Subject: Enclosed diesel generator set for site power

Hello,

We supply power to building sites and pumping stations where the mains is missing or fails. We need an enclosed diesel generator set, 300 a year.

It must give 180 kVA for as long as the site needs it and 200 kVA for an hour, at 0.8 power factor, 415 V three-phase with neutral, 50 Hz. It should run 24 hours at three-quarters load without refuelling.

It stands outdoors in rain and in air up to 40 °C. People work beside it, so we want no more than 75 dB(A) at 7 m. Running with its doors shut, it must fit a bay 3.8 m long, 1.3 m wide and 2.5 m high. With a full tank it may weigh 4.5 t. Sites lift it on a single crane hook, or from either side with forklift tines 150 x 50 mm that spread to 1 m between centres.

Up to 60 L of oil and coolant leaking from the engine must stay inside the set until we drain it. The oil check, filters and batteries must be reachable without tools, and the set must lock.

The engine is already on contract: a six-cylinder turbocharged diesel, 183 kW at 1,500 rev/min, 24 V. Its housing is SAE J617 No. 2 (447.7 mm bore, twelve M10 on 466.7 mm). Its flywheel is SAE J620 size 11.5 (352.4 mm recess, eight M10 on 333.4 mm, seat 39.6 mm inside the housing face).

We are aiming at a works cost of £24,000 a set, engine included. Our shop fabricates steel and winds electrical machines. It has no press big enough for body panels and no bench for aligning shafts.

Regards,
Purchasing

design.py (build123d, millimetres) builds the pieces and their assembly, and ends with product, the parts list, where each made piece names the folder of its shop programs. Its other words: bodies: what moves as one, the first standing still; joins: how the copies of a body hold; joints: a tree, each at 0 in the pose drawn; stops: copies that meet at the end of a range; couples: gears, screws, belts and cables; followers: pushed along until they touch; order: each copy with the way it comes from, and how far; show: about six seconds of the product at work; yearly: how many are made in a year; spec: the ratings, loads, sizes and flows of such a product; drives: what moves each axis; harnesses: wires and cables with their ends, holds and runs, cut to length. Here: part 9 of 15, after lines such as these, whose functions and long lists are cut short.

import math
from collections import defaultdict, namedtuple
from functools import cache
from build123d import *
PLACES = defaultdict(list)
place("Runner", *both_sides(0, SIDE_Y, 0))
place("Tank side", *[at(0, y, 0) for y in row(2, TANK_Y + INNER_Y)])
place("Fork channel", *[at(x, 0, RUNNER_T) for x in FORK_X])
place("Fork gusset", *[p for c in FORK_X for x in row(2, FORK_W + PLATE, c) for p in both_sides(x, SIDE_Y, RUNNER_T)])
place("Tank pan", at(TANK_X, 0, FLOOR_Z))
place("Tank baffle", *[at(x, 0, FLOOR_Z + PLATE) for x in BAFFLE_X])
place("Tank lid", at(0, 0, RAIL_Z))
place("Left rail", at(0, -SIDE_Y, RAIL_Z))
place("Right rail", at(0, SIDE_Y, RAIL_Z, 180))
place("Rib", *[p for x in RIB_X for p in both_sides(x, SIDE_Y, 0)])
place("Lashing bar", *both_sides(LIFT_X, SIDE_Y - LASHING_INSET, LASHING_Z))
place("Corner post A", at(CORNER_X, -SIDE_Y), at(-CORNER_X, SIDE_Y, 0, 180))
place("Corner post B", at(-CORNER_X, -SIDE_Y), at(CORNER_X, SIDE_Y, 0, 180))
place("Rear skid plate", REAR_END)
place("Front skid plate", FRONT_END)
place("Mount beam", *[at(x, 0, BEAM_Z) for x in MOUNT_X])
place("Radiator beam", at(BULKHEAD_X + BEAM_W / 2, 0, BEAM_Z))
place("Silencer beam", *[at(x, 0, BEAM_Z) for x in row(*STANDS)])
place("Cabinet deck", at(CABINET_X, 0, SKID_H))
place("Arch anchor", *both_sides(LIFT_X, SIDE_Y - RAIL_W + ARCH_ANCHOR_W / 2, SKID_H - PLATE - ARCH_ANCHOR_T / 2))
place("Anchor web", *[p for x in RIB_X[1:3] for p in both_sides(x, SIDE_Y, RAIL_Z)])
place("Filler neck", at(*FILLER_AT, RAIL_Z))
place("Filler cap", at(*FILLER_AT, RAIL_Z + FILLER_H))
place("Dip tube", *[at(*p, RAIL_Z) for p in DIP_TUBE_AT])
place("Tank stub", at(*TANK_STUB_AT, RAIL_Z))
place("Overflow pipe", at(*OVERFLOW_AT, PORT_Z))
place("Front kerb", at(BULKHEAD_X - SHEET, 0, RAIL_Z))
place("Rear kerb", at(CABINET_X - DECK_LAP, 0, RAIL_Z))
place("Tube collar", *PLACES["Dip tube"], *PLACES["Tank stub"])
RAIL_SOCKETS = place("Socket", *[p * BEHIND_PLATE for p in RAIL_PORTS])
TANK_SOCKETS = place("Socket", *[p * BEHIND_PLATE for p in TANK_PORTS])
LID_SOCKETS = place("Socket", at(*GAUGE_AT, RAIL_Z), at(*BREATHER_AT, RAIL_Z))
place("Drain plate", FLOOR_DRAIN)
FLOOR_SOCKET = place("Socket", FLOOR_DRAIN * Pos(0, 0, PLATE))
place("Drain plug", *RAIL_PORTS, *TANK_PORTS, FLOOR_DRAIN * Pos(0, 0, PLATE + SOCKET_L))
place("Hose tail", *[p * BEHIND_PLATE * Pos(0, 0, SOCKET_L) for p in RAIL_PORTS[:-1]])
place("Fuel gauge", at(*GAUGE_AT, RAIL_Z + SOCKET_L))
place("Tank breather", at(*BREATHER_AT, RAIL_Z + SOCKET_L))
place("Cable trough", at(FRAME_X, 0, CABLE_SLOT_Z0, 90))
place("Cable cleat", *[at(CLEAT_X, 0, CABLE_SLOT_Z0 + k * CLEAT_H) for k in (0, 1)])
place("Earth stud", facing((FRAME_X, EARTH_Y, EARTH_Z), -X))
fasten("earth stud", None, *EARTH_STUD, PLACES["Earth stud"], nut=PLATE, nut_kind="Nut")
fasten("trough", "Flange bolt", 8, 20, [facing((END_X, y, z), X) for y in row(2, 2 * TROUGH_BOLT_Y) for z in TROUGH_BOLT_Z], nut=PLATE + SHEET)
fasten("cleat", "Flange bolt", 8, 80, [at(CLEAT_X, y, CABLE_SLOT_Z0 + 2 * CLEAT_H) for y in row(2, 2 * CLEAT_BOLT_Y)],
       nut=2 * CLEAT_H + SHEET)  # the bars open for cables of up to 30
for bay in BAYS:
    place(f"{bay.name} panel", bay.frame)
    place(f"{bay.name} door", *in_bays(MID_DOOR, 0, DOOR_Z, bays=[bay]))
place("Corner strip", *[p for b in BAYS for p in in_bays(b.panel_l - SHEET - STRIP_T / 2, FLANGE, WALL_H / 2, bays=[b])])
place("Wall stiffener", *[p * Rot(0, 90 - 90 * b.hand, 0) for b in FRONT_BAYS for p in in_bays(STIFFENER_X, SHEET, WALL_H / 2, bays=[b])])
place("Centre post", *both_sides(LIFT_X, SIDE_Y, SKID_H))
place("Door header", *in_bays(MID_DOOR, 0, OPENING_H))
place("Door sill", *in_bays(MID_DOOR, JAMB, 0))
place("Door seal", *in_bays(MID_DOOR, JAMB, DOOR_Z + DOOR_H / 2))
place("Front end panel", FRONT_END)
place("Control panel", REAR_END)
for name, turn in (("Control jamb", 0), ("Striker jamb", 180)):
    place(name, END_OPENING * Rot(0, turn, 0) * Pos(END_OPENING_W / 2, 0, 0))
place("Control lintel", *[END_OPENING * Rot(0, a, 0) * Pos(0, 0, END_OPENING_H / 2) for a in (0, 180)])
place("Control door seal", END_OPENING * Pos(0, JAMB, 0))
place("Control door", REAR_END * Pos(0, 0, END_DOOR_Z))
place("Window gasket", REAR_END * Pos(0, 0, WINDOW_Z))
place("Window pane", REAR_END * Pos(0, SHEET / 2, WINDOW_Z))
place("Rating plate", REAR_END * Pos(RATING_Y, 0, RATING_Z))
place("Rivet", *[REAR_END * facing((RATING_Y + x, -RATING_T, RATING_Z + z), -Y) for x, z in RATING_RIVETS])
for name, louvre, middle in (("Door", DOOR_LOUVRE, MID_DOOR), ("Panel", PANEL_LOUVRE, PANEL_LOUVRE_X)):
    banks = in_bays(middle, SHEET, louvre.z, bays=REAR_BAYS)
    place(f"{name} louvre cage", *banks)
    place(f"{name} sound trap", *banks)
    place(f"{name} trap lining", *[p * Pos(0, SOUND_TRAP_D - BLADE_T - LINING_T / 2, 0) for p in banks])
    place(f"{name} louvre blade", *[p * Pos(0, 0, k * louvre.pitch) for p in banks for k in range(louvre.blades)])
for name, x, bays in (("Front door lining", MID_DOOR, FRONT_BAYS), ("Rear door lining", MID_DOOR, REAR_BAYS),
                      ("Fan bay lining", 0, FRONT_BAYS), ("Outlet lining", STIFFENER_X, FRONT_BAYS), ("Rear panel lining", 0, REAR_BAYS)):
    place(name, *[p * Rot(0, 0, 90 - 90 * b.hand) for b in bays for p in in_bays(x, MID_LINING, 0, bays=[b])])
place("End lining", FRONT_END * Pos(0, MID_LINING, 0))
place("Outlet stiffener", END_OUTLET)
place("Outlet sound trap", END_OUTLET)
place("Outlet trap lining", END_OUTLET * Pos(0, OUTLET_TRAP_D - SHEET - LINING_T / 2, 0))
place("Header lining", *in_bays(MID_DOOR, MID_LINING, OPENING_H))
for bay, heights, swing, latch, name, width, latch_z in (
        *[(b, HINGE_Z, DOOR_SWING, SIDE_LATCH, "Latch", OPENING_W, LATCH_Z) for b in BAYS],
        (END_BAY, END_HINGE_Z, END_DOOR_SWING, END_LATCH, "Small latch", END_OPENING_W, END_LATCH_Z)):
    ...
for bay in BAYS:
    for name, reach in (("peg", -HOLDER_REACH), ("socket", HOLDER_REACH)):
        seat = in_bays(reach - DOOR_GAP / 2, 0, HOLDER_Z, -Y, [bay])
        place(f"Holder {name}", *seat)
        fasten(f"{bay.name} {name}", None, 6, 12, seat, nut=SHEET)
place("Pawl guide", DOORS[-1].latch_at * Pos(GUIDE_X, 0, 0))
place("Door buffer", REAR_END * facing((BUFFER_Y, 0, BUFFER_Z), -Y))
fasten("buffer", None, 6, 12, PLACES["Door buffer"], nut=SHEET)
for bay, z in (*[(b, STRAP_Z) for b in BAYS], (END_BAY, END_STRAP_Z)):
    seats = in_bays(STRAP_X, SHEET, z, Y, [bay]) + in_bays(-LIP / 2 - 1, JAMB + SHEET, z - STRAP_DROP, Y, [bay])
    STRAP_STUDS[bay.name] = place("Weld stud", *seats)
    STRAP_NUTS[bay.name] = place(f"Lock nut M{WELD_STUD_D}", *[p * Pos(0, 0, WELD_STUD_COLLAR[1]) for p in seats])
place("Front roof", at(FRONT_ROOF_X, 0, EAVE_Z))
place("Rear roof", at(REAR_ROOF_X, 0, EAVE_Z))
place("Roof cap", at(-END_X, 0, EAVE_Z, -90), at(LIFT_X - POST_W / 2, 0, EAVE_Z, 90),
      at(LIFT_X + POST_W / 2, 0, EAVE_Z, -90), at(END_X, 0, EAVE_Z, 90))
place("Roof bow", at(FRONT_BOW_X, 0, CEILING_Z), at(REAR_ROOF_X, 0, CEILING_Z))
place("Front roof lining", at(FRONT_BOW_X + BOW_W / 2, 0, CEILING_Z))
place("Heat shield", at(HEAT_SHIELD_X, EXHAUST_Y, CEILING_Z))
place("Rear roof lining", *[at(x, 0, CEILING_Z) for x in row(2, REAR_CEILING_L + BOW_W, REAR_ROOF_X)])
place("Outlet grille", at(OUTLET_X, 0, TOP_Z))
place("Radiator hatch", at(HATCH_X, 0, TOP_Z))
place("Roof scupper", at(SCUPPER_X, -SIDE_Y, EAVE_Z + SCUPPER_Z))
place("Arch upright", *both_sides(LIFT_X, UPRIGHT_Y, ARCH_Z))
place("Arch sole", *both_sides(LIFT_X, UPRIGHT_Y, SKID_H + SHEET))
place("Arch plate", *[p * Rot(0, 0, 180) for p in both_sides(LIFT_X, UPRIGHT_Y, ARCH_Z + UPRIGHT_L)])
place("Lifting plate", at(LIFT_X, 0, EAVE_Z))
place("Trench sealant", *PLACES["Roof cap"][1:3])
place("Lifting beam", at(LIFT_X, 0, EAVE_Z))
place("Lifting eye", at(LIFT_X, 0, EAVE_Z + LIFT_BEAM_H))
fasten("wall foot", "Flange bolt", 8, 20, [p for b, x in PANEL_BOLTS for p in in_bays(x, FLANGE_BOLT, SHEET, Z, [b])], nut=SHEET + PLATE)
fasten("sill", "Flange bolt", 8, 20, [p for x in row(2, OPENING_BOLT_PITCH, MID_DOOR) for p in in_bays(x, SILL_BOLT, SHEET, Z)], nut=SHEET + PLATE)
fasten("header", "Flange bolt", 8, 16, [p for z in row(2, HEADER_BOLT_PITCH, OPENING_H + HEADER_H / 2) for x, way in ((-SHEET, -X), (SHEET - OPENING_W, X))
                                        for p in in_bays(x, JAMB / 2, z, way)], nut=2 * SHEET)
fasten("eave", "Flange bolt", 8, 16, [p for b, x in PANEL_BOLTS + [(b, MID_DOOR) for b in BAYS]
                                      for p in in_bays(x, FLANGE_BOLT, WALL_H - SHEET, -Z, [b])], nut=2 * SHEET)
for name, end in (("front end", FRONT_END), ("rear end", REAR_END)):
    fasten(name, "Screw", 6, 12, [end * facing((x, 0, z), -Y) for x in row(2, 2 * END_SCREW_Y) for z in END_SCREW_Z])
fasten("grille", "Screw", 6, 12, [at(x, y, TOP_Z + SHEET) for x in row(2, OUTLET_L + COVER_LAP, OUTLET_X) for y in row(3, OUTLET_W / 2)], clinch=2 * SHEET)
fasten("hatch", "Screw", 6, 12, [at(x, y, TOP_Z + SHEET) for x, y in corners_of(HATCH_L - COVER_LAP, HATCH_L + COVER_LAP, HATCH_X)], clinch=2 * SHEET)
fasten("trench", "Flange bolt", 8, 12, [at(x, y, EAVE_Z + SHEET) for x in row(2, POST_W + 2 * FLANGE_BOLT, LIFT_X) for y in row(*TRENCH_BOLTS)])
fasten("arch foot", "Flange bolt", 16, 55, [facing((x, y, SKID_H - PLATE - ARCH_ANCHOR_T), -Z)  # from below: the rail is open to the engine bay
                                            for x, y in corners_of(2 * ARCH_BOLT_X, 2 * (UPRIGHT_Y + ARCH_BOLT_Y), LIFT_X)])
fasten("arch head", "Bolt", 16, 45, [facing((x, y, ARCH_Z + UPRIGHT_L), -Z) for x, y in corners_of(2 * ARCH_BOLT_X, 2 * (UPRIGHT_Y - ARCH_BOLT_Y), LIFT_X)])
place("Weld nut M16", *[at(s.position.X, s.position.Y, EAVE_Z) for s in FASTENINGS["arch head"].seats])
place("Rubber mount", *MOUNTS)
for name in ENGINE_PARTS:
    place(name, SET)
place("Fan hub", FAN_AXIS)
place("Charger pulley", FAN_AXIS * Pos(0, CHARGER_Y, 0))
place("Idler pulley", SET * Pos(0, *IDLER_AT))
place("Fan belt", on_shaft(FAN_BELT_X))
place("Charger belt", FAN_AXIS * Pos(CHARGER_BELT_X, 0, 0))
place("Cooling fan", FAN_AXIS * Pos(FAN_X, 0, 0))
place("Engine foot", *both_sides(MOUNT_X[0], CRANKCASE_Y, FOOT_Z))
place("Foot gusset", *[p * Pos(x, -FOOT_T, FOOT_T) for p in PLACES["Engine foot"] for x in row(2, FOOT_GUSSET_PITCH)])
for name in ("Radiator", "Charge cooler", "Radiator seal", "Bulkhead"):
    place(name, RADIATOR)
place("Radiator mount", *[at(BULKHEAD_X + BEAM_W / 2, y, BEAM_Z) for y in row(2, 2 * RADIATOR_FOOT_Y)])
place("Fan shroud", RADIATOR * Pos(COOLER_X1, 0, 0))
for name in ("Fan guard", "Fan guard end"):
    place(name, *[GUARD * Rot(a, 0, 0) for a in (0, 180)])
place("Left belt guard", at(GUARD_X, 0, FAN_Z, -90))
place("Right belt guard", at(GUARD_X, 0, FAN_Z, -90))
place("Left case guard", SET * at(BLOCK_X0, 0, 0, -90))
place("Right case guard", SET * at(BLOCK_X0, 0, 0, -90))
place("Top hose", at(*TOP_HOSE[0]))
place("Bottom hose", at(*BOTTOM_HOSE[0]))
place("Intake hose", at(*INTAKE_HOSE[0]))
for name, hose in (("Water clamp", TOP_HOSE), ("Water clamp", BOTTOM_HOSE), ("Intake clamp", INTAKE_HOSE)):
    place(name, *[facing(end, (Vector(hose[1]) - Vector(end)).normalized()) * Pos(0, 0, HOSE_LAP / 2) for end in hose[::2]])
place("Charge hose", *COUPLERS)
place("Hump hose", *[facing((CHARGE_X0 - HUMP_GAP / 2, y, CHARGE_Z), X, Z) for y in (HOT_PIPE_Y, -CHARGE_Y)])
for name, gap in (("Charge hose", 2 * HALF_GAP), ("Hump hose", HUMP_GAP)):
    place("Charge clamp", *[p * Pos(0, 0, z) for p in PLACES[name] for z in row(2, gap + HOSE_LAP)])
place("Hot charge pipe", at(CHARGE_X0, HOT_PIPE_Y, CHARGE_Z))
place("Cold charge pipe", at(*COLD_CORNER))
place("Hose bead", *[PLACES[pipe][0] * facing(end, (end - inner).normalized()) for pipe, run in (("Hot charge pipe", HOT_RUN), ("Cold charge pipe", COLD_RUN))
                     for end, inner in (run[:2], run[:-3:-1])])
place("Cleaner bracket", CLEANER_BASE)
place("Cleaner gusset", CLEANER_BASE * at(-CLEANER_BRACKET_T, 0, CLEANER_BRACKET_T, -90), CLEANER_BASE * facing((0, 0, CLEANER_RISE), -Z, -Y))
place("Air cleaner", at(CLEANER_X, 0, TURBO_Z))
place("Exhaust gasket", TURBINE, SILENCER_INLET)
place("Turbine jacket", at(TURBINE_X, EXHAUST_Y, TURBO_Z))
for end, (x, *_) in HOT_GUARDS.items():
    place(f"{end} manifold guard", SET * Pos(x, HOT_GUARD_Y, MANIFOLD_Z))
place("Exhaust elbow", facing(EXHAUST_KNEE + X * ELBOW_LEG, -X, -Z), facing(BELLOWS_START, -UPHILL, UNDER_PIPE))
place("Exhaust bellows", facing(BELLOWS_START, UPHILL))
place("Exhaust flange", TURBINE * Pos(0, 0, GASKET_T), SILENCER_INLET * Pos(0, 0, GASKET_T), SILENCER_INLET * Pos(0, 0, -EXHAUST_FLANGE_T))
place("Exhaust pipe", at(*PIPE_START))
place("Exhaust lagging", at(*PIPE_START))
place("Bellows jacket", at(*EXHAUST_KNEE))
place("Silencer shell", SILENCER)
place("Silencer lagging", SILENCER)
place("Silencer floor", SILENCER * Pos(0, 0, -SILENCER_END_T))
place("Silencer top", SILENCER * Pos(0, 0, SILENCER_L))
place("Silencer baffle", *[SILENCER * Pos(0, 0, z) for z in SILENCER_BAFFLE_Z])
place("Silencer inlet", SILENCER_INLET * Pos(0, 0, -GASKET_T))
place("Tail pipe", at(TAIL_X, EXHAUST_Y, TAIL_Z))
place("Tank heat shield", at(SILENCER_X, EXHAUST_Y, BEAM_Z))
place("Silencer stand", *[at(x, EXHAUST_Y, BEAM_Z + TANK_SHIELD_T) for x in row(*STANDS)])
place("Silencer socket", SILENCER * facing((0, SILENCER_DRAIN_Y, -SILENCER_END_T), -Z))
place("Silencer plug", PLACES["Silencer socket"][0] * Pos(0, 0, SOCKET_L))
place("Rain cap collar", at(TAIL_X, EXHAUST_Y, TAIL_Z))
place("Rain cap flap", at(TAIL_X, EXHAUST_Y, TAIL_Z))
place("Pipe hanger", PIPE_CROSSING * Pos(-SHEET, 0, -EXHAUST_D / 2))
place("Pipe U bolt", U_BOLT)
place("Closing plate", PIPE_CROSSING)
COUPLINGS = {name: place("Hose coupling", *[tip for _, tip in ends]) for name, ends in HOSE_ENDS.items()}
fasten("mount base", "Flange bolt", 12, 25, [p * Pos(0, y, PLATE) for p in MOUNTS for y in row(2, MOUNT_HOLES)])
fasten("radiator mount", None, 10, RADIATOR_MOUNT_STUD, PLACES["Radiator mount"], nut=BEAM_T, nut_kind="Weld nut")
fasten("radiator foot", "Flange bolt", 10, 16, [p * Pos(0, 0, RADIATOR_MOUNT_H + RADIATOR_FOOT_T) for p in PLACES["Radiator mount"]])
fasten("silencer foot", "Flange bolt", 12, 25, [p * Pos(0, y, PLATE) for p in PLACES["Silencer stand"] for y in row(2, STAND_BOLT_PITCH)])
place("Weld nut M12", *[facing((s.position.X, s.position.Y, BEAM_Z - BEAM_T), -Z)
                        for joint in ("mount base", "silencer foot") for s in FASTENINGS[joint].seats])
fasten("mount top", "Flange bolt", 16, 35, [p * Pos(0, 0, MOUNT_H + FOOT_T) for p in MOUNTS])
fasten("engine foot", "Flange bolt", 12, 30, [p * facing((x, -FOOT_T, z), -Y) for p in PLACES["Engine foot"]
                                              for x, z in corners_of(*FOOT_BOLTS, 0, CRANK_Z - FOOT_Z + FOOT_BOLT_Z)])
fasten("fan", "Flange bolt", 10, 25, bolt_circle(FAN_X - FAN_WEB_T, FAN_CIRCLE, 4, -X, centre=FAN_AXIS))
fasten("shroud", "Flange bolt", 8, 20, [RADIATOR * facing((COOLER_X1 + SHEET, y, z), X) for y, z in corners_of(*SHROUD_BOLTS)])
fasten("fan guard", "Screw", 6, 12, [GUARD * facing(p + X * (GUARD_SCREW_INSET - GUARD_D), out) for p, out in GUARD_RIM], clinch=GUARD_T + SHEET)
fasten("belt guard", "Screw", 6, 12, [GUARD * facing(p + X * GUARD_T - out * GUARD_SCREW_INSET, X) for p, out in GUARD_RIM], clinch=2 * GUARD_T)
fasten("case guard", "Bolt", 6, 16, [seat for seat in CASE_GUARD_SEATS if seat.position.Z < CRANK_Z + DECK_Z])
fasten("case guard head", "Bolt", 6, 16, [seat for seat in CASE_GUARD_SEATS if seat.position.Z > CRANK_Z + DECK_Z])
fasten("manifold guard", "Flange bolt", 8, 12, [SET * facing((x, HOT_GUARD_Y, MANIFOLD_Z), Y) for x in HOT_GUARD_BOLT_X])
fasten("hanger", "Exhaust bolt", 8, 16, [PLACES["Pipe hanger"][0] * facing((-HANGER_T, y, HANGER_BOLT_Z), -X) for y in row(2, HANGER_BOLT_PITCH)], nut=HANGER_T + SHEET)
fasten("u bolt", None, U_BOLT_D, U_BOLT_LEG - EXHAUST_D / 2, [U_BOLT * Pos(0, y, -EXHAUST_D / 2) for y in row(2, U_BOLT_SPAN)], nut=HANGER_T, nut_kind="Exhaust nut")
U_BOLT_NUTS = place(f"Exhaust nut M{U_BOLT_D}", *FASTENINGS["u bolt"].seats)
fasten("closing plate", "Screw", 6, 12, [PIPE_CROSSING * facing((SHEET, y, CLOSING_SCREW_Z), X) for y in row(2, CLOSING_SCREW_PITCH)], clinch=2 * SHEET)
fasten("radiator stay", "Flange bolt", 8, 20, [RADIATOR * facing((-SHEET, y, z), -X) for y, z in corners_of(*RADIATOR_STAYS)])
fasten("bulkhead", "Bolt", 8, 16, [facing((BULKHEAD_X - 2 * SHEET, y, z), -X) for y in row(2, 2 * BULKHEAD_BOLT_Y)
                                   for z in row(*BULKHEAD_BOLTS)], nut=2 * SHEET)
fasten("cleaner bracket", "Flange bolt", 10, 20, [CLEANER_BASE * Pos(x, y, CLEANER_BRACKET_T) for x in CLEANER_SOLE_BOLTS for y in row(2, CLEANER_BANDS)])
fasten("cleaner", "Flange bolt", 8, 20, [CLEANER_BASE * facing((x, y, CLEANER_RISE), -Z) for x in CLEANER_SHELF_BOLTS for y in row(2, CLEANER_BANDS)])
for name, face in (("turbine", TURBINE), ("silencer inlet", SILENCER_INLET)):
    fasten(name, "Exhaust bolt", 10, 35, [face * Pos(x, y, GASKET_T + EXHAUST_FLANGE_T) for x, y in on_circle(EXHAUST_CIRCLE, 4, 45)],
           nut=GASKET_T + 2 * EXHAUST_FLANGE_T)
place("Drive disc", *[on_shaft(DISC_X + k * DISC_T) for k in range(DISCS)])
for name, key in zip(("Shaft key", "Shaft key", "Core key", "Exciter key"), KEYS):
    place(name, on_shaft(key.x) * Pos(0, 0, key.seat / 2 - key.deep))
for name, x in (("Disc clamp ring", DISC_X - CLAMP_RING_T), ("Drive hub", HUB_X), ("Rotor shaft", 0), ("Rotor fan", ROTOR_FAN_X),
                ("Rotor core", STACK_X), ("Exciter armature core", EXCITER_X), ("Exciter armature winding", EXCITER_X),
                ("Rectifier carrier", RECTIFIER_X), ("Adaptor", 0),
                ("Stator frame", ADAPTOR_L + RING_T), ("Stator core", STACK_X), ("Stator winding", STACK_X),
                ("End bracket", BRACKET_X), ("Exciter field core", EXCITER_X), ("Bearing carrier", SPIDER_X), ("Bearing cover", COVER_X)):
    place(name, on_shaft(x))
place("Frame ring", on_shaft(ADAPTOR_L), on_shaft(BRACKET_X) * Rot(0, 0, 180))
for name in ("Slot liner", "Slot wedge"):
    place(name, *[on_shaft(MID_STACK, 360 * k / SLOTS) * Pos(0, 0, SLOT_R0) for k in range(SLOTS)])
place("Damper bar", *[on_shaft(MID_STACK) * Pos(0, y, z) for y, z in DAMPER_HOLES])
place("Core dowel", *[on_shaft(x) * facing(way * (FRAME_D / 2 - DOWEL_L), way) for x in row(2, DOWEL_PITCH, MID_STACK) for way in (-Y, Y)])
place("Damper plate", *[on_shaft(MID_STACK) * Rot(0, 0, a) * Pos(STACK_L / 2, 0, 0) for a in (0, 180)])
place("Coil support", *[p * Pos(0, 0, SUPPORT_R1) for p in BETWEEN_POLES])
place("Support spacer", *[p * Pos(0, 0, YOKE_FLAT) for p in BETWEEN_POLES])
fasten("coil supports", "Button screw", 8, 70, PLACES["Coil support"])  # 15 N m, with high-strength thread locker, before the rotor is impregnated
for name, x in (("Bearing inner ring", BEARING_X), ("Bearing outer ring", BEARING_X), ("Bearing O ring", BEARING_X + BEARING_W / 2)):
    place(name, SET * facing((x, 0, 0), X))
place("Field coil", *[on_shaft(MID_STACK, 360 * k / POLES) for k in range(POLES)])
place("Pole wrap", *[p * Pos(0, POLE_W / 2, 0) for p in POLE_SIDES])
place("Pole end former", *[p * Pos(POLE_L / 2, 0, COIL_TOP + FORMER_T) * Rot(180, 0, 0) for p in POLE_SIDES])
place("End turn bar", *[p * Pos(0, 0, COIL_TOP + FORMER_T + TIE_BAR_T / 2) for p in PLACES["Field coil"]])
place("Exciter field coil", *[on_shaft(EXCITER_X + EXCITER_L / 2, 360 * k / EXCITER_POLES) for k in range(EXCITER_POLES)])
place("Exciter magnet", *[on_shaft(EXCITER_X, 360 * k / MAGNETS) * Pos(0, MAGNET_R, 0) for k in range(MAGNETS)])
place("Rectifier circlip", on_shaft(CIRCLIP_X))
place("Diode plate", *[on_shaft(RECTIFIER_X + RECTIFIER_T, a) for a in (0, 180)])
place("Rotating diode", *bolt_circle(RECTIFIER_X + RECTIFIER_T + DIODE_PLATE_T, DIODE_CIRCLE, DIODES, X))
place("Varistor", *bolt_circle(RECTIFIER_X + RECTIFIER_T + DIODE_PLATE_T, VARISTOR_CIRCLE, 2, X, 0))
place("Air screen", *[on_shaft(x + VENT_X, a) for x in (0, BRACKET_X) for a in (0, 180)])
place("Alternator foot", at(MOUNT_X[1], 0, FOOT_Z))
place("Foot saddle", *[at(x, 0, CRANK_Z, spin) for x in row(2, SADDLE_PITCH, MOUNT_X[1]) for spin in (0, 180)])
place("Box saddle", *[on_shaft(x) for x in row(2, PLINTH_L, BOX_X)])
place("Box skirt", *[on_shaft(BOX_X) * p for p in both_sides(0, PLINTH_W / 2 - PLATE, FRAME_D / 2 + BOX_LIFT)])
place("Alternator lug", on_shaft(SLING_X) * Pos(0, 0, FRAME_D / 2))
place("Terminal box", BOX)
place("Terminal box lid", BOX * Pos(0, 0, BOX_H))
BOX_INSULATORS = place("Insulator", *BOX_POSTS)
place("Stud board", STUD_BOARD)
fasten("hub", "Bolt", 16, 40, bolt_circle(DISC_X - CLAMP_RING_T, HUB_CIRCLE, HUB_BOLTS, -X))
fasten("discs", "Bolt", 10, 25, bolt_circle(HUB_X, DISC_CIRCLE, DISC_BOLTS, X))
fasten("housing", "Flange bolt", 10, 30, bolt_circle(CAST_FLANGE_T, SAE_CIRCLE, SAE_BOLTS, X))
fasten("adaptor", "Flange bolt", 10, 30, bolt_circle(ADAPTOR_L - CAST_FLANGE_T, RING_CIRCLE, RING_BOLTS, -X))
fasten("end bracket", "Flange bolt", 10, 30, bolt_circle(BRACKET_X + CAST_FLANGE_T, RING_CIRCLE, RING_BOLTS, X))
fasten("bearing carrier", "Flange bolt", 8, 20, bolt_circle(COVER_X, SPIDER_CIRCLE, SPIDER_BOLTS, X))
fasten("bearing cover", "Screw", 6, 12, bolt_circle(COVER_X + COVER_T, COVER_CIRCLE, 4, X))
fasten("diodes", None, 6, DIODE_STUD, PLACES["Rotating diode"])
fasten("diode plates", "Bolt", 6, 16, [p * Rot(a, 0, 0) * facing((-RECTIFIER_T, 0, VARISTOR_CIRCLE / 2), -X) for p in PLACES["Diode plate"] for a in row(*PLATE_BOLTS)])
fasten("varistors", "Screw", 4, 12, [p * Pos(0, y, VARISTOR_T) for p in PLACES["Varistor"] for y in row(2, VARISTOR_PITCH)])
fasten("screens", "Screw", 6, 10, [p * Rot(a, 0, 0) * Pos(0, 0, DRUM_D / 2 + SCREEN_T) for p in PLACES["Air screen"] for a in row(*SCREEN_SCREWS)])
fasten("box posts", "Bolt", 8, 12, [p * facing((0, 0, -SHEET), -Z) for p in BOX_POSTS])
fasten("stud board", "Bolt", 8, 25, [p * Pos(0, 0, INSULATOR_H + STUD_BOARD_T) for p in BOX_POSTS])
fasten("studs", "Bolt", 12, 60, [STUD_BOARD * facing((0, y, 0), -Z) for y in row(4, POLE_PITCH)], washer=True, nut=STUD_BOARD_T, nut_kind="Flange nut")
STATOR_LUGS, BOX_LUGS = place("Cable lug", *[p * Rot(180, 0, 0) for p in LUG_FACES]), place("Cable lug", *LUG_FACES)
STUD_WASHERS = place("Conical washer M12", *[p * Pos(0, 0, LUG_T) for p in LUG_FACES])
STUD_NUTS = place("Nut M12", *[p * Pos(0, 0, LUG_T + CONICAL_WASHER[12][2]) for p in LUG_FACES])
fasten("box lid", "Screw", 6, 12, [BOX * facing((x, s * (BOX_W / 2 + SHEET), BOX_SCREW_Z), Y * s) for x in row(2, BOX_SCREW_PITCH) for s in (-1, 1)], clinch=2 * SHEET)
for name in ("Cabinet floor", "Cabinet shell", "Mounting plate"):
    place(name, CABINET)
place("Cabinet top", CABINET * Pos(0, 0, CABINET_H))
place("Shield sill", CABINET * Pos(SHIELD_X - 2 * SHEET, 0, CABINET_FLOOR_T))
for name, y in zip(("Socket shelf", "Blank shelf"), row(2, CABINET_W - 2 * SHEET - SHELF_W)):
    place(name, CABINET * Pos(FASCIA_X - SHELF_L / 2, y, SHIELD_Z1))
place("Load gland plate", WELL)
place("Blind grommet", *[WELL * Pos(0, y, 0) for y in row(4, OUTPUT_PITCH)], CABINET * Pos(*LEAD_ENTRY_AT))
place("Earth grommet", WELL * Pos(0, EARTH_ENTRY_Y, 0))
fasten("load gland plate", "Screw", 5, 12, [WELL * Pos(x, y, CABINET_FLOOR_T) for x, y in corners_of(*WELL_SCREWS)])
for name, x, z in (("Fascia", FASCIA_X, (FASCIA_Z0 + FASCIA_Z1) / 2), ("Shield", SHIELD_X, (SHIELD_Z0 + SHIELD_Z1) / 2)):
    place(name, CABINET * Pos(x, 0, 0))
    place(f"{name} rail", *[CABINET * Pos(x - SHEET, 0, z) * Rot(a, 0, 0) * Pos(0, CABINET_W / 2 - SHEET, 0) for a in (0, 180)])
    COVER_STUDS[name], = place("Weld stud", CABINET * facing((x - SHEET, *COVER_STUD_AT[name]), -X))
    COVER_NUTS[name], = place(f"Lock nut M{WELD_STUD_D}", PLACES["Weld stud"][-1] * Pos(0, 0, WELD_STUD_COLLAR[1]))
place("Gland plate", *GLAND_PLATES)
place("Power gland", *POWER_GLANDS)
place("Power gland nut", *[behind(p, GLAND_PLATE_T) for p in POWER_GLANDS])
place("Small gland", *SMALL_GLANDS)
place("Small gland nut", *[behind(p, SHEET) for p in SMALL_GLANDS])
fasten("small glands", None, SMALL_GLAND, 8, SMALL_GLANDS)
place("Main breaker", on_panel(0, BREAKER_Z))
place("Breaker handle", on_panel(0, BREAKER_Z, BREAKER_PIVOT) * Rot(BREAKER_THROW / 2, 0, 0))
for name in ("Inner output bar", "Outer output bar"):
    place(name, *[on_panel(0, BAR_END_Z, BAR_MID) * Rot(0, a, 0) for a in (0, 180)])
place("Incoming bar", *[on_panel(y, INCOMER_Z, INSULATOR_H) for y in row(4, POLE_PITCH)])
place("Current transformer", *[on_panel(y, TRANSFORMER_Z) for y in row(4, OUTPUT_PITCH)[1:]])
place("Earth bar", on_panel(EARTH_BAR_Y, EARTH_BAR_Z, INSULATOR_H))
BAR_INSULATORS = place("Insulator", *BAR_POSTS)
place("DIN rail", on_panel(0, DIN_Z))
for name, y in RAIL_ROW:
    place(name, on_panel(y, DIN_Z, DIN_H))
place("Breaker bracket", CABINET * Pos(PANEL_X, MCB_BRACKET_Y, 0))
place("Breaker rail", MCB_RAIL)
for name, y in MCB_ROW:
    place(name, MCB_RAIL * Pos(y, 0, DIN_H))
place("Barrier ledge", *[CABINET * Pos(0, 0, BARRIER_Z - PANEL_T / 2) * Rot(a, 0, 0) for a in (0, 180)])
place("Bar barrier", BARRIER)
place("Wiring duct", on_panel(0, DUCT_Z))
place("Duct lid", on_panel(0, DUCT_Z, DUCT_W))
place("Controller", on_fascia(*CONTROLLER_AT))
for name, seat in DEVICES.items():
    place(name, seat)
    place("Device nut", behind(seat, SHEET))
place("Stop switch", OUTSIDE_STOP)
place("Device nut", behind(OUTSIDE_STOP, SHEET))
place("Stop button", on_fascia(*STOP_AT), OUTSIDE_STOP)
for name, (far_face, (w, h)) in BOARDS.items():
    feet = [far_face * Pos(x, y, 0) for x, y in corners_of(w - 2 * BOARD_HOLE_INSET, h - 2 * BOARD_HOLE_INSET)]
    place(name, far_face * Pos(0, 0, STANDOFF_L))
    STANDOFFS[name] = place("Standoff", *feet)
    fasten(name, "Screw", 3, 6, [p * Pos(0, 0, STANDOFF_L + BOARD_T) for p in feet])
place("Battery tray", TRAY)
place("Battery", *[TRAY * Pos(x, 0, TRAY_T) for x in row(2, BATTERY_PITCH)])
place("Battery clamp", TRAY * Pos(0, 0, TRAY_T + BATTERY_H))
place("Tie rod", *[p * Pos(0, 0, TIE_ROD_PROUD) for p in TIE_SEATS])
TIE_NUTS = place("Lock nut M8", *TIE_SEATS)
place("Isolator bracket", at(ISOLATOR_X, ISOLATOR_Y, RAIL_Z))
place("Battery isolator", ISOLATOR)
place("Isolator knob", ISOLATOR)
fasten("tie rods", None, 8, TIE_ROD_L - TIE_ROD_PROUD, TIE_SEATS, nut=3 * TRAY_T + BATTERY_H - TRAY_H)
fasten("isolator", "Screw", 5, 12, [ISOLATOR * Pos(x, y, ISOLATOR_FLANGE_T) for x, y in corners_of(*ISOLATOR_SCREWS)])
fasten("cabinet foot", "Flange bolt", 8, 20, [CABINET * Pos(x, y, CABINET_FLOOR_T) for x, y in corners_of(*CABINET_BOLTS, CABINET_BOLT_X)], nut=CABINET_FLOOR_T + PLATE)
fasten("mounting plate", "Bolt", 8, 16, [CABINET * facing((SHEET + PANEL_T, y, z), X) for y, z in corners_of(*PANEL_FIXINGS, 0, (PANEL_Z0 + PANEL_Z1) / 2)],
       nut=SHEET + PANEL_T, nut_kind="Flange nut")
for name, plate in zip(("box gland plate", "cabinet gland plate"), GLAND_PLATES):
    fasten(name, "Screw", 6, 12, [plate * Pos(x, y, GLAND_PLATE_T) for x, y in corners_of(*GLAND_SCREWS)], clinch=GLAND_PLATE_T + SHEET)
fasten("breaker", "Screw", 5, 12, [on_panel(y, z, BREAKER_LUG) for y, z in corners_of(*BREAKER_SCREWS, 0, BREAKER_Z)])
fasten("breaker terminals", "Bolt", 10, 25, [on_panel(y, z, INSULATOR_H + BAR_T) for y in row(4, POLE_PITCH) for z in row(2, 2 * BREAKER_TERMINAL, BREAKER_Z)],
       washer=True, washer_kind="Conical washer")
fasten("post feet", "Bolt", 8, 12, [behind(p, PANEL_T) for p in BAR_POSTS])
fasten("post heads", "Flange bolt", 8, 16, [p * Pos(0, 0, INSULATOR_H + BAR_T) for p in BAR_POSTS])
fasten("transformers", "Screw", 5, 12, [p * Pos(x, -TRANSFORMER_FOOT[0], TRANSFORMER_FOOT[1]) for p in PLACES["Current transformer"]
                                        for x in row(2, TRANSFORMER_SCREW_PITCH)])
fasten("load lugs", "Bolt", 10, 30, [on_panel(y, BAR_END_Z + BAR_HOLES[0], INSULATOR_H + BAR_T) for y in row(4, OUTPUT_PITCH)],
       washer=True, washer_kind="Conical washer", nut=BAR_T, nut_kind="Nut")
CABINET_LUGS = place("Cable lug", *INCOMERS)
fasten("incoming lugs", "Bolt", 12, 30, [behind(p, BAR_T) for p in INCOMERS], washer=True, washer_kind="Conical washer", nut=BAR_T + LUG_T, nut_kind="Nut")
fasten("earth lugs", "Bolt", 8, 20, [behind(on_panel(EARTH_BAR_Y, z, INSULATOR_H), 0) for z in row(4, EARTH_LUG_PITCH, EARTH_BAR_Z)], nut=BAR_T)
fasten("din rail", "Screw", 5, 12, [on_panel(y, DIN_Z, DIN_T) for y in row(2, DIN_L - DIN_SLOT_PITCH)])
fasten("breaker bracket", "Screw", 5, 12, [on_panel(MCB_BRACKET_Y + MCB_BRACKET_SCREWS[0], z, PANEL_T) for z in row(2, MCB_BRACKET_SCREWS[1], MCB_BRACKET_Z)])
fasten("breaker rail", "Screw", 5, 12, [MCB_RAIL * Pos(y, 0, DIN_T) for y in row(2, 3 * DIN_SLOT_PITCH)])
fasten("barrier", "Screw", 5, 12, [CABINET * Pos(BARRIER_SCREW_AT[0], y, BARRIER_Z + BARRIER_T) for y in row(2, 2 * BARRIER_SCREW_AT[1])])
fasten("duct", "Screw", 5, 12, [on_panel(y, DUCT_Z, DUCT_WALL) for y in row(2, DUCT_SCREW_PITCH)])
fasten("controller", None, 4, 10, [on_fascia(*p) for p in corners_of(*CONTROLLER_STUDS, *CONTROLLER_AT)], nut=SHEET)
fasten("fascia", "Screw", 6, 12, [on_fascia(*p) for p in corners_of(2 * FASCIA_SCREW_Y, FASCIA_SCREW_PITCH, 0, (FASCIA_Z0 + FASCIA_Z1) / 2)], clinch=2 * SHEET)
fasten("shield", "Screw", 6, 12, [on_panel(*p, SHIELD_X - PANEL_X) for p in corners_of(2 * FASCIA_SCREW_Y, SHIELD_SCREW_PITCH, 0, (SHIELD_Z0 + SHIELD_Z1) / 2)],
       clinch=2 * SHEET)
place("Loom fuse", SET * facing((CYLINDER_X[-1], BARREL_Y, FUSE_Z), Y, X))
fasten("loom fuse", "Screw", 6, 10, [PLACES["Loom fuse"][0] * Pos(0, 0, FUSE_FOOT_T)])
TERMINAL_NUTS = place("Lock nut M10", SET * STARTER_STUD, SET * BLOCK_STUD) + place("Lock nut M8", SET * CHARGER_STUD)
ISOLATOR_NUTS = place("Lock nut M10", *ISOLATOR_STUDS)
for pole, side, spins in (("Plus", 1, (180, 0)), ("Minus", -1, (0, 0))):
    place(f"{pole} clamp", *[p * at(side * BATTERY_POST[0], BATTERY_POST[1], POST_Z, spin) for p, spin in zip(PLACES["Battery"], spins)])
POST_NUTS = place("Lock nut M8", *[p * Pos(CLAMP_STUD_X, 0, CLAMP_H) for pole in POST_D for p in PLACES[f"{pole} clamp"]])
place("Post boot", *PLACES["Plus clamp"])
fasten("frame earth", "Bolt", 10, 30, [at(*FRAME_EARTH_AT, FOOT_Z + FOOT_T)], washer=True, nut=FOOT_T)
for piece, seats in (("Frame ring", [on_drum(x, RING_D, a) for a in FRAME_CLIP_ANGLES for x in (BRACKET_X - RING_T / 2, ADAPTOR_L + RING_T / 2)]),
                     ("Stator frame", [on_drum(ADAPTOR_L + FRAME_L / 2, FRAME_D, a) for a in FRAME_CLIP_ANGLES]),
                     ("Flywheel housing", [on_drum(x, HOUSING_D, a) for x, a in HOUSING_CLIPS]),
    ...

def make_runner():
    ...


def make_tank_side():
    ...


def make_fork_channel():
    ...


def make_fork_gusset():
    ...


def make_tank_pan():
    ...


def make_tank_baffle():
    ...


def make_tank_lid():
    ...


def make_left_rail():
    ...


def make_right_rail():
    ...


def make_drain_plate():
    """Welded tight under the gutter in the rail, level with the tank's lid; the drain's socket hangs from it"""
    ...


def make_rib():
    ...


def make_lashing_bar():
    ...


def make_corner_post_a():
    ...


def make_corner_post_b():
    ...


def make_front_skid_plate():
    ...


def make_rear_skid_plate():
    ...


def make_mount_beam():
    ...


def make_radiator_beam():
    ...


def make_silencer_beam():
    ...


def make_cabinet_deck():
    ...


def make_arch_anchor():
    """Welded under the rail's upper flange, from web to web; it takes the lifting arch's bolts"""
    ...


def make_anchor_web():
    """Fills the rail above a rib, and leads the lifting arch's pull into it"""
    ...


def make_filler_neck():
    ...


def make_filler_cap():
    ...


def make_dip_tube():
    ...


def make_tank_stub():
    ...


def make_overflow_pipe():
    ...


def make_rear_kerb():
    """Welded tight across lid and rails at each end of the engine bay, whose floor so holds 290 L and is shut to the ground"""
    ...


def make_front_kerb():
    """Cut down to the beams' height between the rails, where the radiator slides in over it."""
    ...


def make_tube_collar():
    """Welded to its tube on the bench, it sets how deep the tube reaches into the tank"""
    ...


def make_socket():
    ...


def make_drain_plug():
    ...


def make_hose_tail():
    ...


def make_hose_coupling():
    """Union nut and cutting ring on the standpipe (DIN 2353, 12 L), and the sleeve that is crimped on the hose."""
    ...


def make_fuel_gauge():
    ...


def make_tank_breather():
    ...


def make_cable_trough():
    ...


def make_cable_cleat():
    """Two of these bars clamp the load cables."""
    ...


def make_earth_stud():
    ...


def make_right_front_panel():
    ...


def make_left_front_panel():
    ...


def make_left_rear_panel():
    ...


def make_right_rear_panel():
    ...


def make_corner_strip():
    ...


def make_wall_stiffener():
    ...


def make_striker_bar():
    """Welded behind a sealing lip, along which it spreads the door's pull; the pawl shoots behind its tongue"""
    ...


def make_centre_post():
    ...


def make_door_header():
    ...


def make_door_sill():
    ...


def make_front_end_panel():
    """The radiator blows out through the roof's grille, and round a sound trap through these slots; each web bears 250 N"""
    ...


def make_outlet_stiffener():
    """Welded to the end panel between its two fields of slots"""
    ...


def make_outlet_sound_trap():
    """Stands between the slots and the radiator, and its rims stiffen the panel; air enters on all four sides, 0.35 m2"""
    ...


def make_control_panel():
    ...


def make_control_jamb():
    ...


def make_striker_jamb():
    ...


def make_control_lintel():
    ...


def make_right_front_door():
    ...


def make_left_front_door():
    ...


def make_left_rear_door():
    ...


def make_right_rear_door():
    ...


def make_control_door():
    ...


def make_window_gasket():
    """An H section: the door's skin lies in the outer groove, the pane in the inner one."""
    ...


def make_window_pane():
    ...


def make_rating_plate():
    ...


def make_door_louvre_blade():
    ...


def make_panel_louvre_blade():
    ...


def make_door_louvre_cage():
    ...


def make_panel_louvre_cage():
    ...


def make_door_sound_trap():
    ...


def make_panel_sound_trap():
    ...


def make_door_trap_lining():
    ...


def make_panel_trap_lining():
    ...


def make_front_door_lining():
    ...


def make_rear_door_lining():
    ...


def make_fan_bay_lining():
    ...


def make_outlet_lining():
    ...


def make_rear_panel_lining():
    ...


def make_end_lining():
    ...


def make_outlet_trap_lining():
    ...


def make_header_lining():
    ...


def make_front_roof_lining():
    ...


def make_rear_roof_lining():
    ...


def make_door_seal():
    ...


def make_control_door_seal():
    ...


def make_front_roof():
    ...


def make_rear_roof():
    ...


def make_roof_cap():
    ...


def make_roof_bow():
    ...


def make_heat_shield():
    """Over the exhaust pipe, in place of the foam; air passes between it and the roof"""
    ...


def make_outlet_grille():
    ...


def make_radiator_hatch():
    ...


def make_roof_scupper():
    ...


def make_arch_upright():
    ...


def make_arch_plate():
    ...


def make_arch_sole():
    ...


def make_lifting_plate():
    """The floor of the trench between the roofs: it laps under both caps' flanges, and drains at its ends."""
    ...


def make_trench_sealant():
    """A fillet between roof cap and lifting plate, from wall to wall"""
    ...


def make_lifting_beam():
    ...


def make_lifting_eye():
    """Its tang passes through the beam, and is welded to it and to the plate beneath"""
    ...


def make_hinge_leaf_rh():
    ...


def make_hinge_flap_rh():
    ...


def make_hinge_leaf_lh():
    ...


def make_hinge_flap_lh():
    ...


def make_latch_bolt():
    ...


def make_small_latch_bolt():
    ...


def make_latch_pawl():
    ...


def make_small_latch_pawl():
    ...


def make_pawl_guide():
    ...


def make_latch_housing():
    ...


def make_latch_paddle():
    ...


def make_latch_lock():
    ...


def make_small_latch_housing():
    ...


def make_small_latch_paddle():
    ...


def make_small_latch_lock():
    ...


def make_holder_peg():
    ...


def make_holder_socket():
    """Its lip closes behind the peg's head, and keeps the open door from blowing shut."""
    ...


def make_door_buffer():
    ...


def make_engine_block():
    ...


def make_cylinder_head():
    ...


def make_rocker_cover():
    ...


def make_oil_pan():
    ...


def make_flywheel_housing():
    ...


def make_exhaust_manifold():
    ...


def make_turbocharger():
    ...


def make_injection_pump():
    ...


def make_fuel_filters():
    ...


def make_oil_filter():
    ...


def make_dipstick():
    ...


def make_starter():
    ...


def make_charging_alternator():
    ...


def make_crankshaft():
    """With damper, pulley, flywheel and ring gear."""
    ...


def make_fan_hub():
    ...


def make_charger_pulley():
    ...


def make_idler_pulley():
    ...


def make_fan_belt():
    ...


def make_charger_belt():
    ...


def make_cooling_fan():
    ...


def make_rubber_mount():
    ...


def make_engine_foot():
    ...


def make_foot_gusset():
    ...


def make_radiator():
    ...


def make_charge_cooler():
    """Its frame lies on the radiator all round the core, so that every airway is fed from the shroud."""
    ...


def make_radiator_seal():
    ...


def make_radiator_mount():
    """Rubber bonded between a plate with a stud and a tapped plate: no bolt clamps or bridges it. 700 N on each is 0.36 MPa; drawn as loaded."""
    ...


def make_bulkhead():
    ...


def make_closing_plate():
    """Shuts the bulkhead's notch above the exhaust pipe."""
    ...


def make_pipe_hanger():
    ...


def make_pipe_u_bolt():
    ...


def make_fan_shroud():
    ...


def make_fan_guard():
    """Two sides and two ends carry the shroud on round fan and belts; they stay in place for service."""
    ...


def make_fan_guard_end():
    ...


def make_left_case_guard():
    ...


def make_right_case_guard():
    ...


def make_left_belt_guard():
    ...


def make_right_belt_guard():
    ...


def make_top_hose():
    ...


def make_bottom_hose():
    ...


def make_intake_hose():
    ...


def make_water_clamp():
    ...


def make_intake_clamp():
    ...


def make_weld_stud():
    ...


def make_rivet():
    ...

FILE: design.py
if __name__ == "__main__":
    assembly = Compound(children=[
        *(PLACES["Runner"] * make_runner()),  # Runner
        *(PLACES["Tank side"] * make_tank_side()),  # Tank side
        *(PLACES["Fork channel"] * make_fork_channel()),  # Fork channel
        *(PLACES["Fork gusset"] * make_fork_gusset()),  # Fork gusset
        PLACES["Tank pan"][0] * make_tank_pan(),  # Tank pan-1
        *(PLACES["Tank baffle"] * make_tank_baffle()),  # Tank baffle
        PLACES["Tank lid"][0] * make_tank_lid(),  # Tank lid-1
        PLACES["Left rail"][0] * make_left_rail(),  # Left rail-1
        PLACES["Right rail"][0] * make_right_rail(),  # Right rail-1
        PLACES["Drain plate"][0] * make_drain_plate(),  # Drain plate-1
        *(PLACES["Rib"] * make_rib()),  # Rib
        *(PLACES["Lashing bar"] * make_lashing_bar()),  # Lashing bar
        *(PLACES["Corner post A"] * make_corner_post_a()),  # Corner post A
        *(PLACES["Corner post B"] * make_corner_post_b()),  # Corner post B
        PLACES["Rear skid plate"][0] * make_rear_skid_plate(),  # Rear skid plate-1
        PLACES["Front skid plate"][0] * make_front_skid_plate(),  # Front skid plate-1
        *(PLACES["Mount beam"] * make_mount_beam()),  # Mount beam
        PLACES["Radiator beam"][0] * make_radiator_beam(),  # Radiator beam-1
        *(PLACES["Silencer beam"] * make_silencer_beam()),  # Silencer beam
        PLACES["Cabinet deck"][0] * make_cabinet_deck(),  # Cabinet deck-1
        *(PLACES["Arch anchor"] * make_arch_anchor()),  # Arch anchor
        *(PLACES["Anchor web"] * make_anchor_web()),  # Anchor web
        PLACES["Filler neck"][0] * make_filler_neck(),  # Filler neck-1
        PLACES["Filler cap"][0] * make_filler_cap(),  # Filler cap-1
        *(PLACES["Dip tube"] * make_dip_tube()),  # Dip tube
        PLACES["Tank stub"][0] * make_tank_stub(),  # Tank stub-1
        PLACES["Overflow pipe"][0] * make_overflow_pipe(),  # Overflow pipe-1
        PLACES["Front kerb"][0] * make_front_kerb(),  # Front kerb-1
        PLACES["Rear kerb"][0] * make_rear_kerb(),  # Rear kerb-1
        *(PLACES["Tube collar"] * make_tube_collar()),  # Tube collar
        *(PLACES["Socket"] * make_socket()),  # Socket
        *(PLACES["Drain plug"] * make_drain_plug()),  # Drain plug
        *(PLACES["Hose tail"] * make_hose_tail()),  # Hose tail
        *(PLACES["Hose coupling"] * make_hose_coupling()),  # Hose coupling
        PLACES["Fuel gauge"][0] * make_fuel_gauge(),  # Fuel gauge-1
        PLACES["Tank breather"][0] * make_tank_breather(),  # Tank breather-1
        PLACES["Cable trough"][0] * make_cable_trough(),  # Cable trough-1
        *(PLACES["Cable cleat"] * make_cable_cleat()),  # Cable cleat
        PLACES["Earth stud"][0] * make_earth_stud(),  # Earth stud-1
        PLACES["Left front panel"][0] * make_left_front_panel(),  # Left front panel-1
        PLACES["Left front door"][0] * make_left_front_door(),  # Left front door-1
        PLACES["Right front panel"][0] * make_right_front_panel(),  # Right front panel-1
        PLACES["Right front door"][0] * make_right_front_door(),  # Right front door-1
        PLACES["Left rear panel"][0] * make_left_rear_panel(),  # Left rear panel-1
        PLACES["Left rear door"][0] * make_left_rear_door(),  # Left rear door-1
        PLACES["Right rear panel"][0] * make_right_rear_panel(),  # Right rear panel-1
        PLACES["Right rear door"][0] * make_right_rear_door(),  # Right rear door-1
        *(PLACES["Corner strip"] * make_corner_strip()),  # Corner strip
        *(PLACES["Wall stiffener"] * make_wall_stiffener()),  # Wall stiffener
        *(PLACES["Centre post"] * make_centre_post()),  # Centre post
        *(PLACES["Door header"] * make_door_header()),  # Door header
        *(PLACES["Door sill"] * make_door_sill()),  # Door sill
        *(PLACES["Door seal"] * make_door_seal()),  # Door seal
        PLACES["Front end panel"][0] * make_front_end_panel(),  # Front end panel-1
        PLACES["Control panel"][0] * make_control_panel(),  # Control panel-1
        PLACES["Control jamb"][0] * make_control_jamb(),  # Control jamb-1
        PLACES["Striker jamb"][0] * make_striker_jamb(),  # Striker jamb-1
        *(PLACES["Control lintel"] * make_control_lintel()),  # Control lintel
        PLACES["Control door seal"][0] * make_control_door_seal(),  # Control door seal-1
        PLACES["Control door"][0] * make_control_door(),  # Control door-1
        PLACES["Window gasket"][0] * make_window_gasket(),  # Window gasket-1
        PLACES["Window pane"][0] * make_window_pane(),  # Window pane-1
        PLACES["Rating plate"][0] * make_rating_plate(),  # Rating plate-1
        *(PLACES["Rivet"] * make_rivet()),  # Rivet
        *(PLACES["Door louvre cage"] * make_door_louvre_cage()),  # Door louvre cage
        *(PLACES["Door louvre blade"] * make_door_louvre_blade()),  # Door louvre blade
        *(PLACES["Panel louvre cage"] * make_panel_louvre_cage()),  # Panel louvre cage
        *(PLACES["Panel louvre blade"] * make_panel_louvre_blade()),  # Panel louvre blade
        *(PLACES["Door sound trap"] * make_door_sound_trap()),  # Door sound trap
        *(PLACES["Panel sound trap"] * make_panel_sound_trap()),  # Panel sound trap
        *(PLACES["Door trap lining"] * make_door_trap_lining()),  # Door trap lining
        *(PLACES["Panel trap lining"] * make_panel_trap_lining()),  # Panel trap lining
        *(PLACES["Front door lining"] * make_front_door_lining()),  # Front door lining
        *(PLACES["Rear door lining"] * make_rear_door_lining()),  # Rear door lining
        *(PLACES["Fan bay lining"] * make_fan_bay_lining()),  # Fan bay lining
        *(PLACES["Outlet lining"] * make_outlet_lining()),  # Outlet lining
        *(PLACES["Rear panel lining"] * make_rear_panel_lining()),  # Rear panel lining
        PLACES["End lining"][0] * make_end_lining(),  # End lining-1
        PLACES["Outlet stiffener"][0] * make_outlet_stiffener(),  # Outlet stiffener-1
        PLACES["Outlet sound trap"][0] * make_outlet_sound_trap(),  # Outlet sound trap-1
        PLACES["Outlet trap lining"][0] * make_outlet_trap_lining(),  # Outlet trap lining-1
        *(PLACES["Header lining"] * make_header_lining()),  # Header lining
        *(PLACES["Hinge leaf LH"] * make_hinge_leaf_lh()),  # Hinge leaf LH
        *(PLACES["Hinge flap LH"] * make_hinge_flap_lh()),  # Hinge flap LH
        *(PLACES["Latch housing"] * make_latch_housing()),  # Latch housing
        *(PLACES["Latch paddle"] * make_latch_paddle()),  # Latch paddle
        *(PLACES["Latch lock"] * make_latch_lock()),  # Latch lock
        *(PLACES["Latch bolt"] * make_latch_bolt()),  # Latch bolt
        *(PLACES["Latch pawl"] * make_latch_pawl()),  # Latch pawl
        *(PLACES["Hinge leaf RH"] * make_hinge_leaf_rh()),  # Hinge leaf RH
        *(PLACES["Hinge flap RH"] * make_hinge_flap_rh()),  # Hinge flap RH
        PLACES["Small latch housing"][0] * make_small_latch_housing(),  # Small latch housing-1
        PLACES["Small latch paddle"][0] * make_small_latch_paddle(),  # Small latch paddle-1
        PLACES["Small latch lock"][0] * make_small_latch_lock(),  # Small latch lock-1
        PLACES["Small latch bolt"][0] * make_small_latch_bolt(),  # Small latch bolt-1
        PLACES["Small latch pawl"][0] * make_small_latch_pawl(),  # Small latch pawl-1
        PLACES["Pawl guide"][0] * make_pawl_guide(),  # Pawl guide-1
        *(PLACES["Striker bar"] * make_striker_bar()),  # Striker bar
        *(PLACES["Holder peg"] * make_holder_peg()),  # Holder peg
        *(PLACES["Holder socket"] * make_holder_socket()),  # Holder socket
        PLACES["Door buffer"][0] * make_door_buffer(),  # Door buffer-1
        *(PLACES["Weld stud"] * make_weld_stud()),  # Weld stud
        PLACES["Front roof"][0] * make_front_roof(),  # Front roof-1
        PLACES["Rear roof"][0] * make_rear_roof(),  # Rear roof-1
        *(PLACES["Roof cap"] * make_roof_cap()),  # Roof cap
        *(PLACES["Roof bow"] * make_roof_bow()),  # Roof bow
        PLACES["Heat shield"][0] * make_heat_shield(),  # Heat shield-1
        PLACES["Front roof lining"][0] * make_front_roof_lining(),  # Front roof lining-1
        *(PLACES["Rear roof lining"] * make_rear_roof_lining()),  # Rear roof lining
        PLACES["Outlet grille"][0] * make_outlet_grille(),  # Outlet grille-1
        PLACES["Radiator hatch"][0] * make_radiator_hatch(),  # Radiator hatch-1
        PLACES["Roof scupper"][0] * make_roof_scupper(),  # Roof scupper-1
        *(PLACES["Arch upright"] * make_arch_upright()),  # Arch upright
        *(PLACES["Arch sole"] * make_arch_sole()),  # Arch sole
        *(PLACES["Arch plate"] * make_arch_plate()),  # Arch plate
        PLACES["Lifting plate"][0] * make_lifting_plate(),  # Lifting plate-1
        *(PLACES["Trench sealant"] * make_trench_sealant()),  # Trench sealant
        PLACES["Lifting beam"][0] * make_lifting_beam(),  # Lifting beam-1
        PLACES["Lifting eye"][0] * make_lifting_eye(),  # Lifting eye-1
        *(PLACES["Rubber mount"] * make_rubber_mount()),  # Rubber mount
        PLACES["Engine block"][0] * make_engine_block(),  # Engine block-1
        PLACES["Cylinder head"][0] * make_cylinder_head(),  # Cylinder head-1
        PLACES["Rocker cover"][0] * make_rocker_cover(),  # Rocker cover-1
        PLACES["Oil pan"][0] * make_oil_pan(),  # Oil pan-1
        PLACES["Flywheel housing"][0] * make_flywheel_housing(),  # Flywheel housing-1
        PLACES["Exhaust manifold"][0] * make_exhaust_manifold(),  # Exhaust manifold-1
        PLACES["Turbocharger"][0] * make_turbocharger(),  # Turbocharger-1
        PLACES["Injection pump"][0] * make_injection_pump(),  # Injection pump-1
        PLACES["Fuel filters"][0] * make_fuel_filters(),  # Fuel filters-1
        PLACES["Oil filter"][0] * make_oil_filter(),  # Oil filter-1
        PLACES["Dipstick"][0] * make_dipstick(),  # Dipstick-1
        PLACES["Starter"][0] * make_starter(),  # Starter-1
        PLACES["Charging alternator"][0] * make_charging_alternator(),  # Charging alternator-1
        PLACES["Crankshaft"][0] * make_crankshaft(),  # Crankshaft-1
        PLACES["Fan hub"][0] * make_fan_hub(),  # Fan hub-1
        PLACES["Charger pulley"][0] * make_charger_pulley(),  # Charger pulley-1
        PLACES["Idler pulley"][0] * make_idler_pulley(),  # Idler pulley-1
        PLACES["Fan belt"][0] * make_fan_belt(),  # Fan belt-1
        PLACES["Charger belt"][0] * make_charger_belt(),  # Charger belt-1
        PLACES["Cooling fan"][0] * make_cooling_fan(),  # Cooling fan-1
        *(PLACES["Engine foot"] * make_engine_foot()),  # Engine foot
        *(PLACES["Foot gusset"] * make_foot_gusset()),  # Foot gusset
        PLACES["Radiator"][0] * make_radiator(),  # Radiator-1
        PLACES["Charge cooler"][0] * make_charge_cooler(),  # Charge cooler-1
        PLACES["Radiator seal"][0] * make_radiator_seal(),  # Radiator seal-1
        PLACES["Bulkhead"][0] * make_bulkhead(),  # Bulkhead-1
        PLACES["Closing plate"][0] * make_closing_plate(),  # Closing plate-1
        PLACES["Pipe hanger"][0] * make_pipe_hanger(),  # Pipe hanger-1
        PLACES["Pipe U bolt"][0] * make_pipe_u_bolt(),  # Pipe U bolt-1
        *(PLACES["Radiator mount"] * make_radiator_mount()),  # Radiator mount
        PLACES["Fan shroud"][0] * make_fan_shroud(),  # Fan shroud-1
        *(PLACES["Fan guard"] * make_fan_guard()),  # Fan guard
        *(PLACES["Fan guard end"] * make_fan_guard_end()),  # Fan guard end
        PLACES["Left belt guard"][0] * make_left_belt_guard(),  # Left belt guard-1
        PLACES["Right belt guard"][0] * make_right_belt_guard(),  # Right belt guard-1
        PLACES["Left case guard"][0] * make_left_case_guard(),  # Left case guard-1
        PLACES["Right case guard"][0] * make_right_case_guard(),  # Right case guard-1
        PLACES["Top hose"][0] * make_top_hose(),  # Top hose-1
        PLACES["Bottom hose"][0] * make_bottom_hose(),  # Bottom hose-1
        PLACES["Intake hose"][0] * make_intake_hose(),  # Intake hose-1
        *(PLACES["Water clamp"] * make_water_clamp()),  # Water clamp
        *(PLACES["Intake clamp"] * make_intake_clamp()),  # Intake clamp
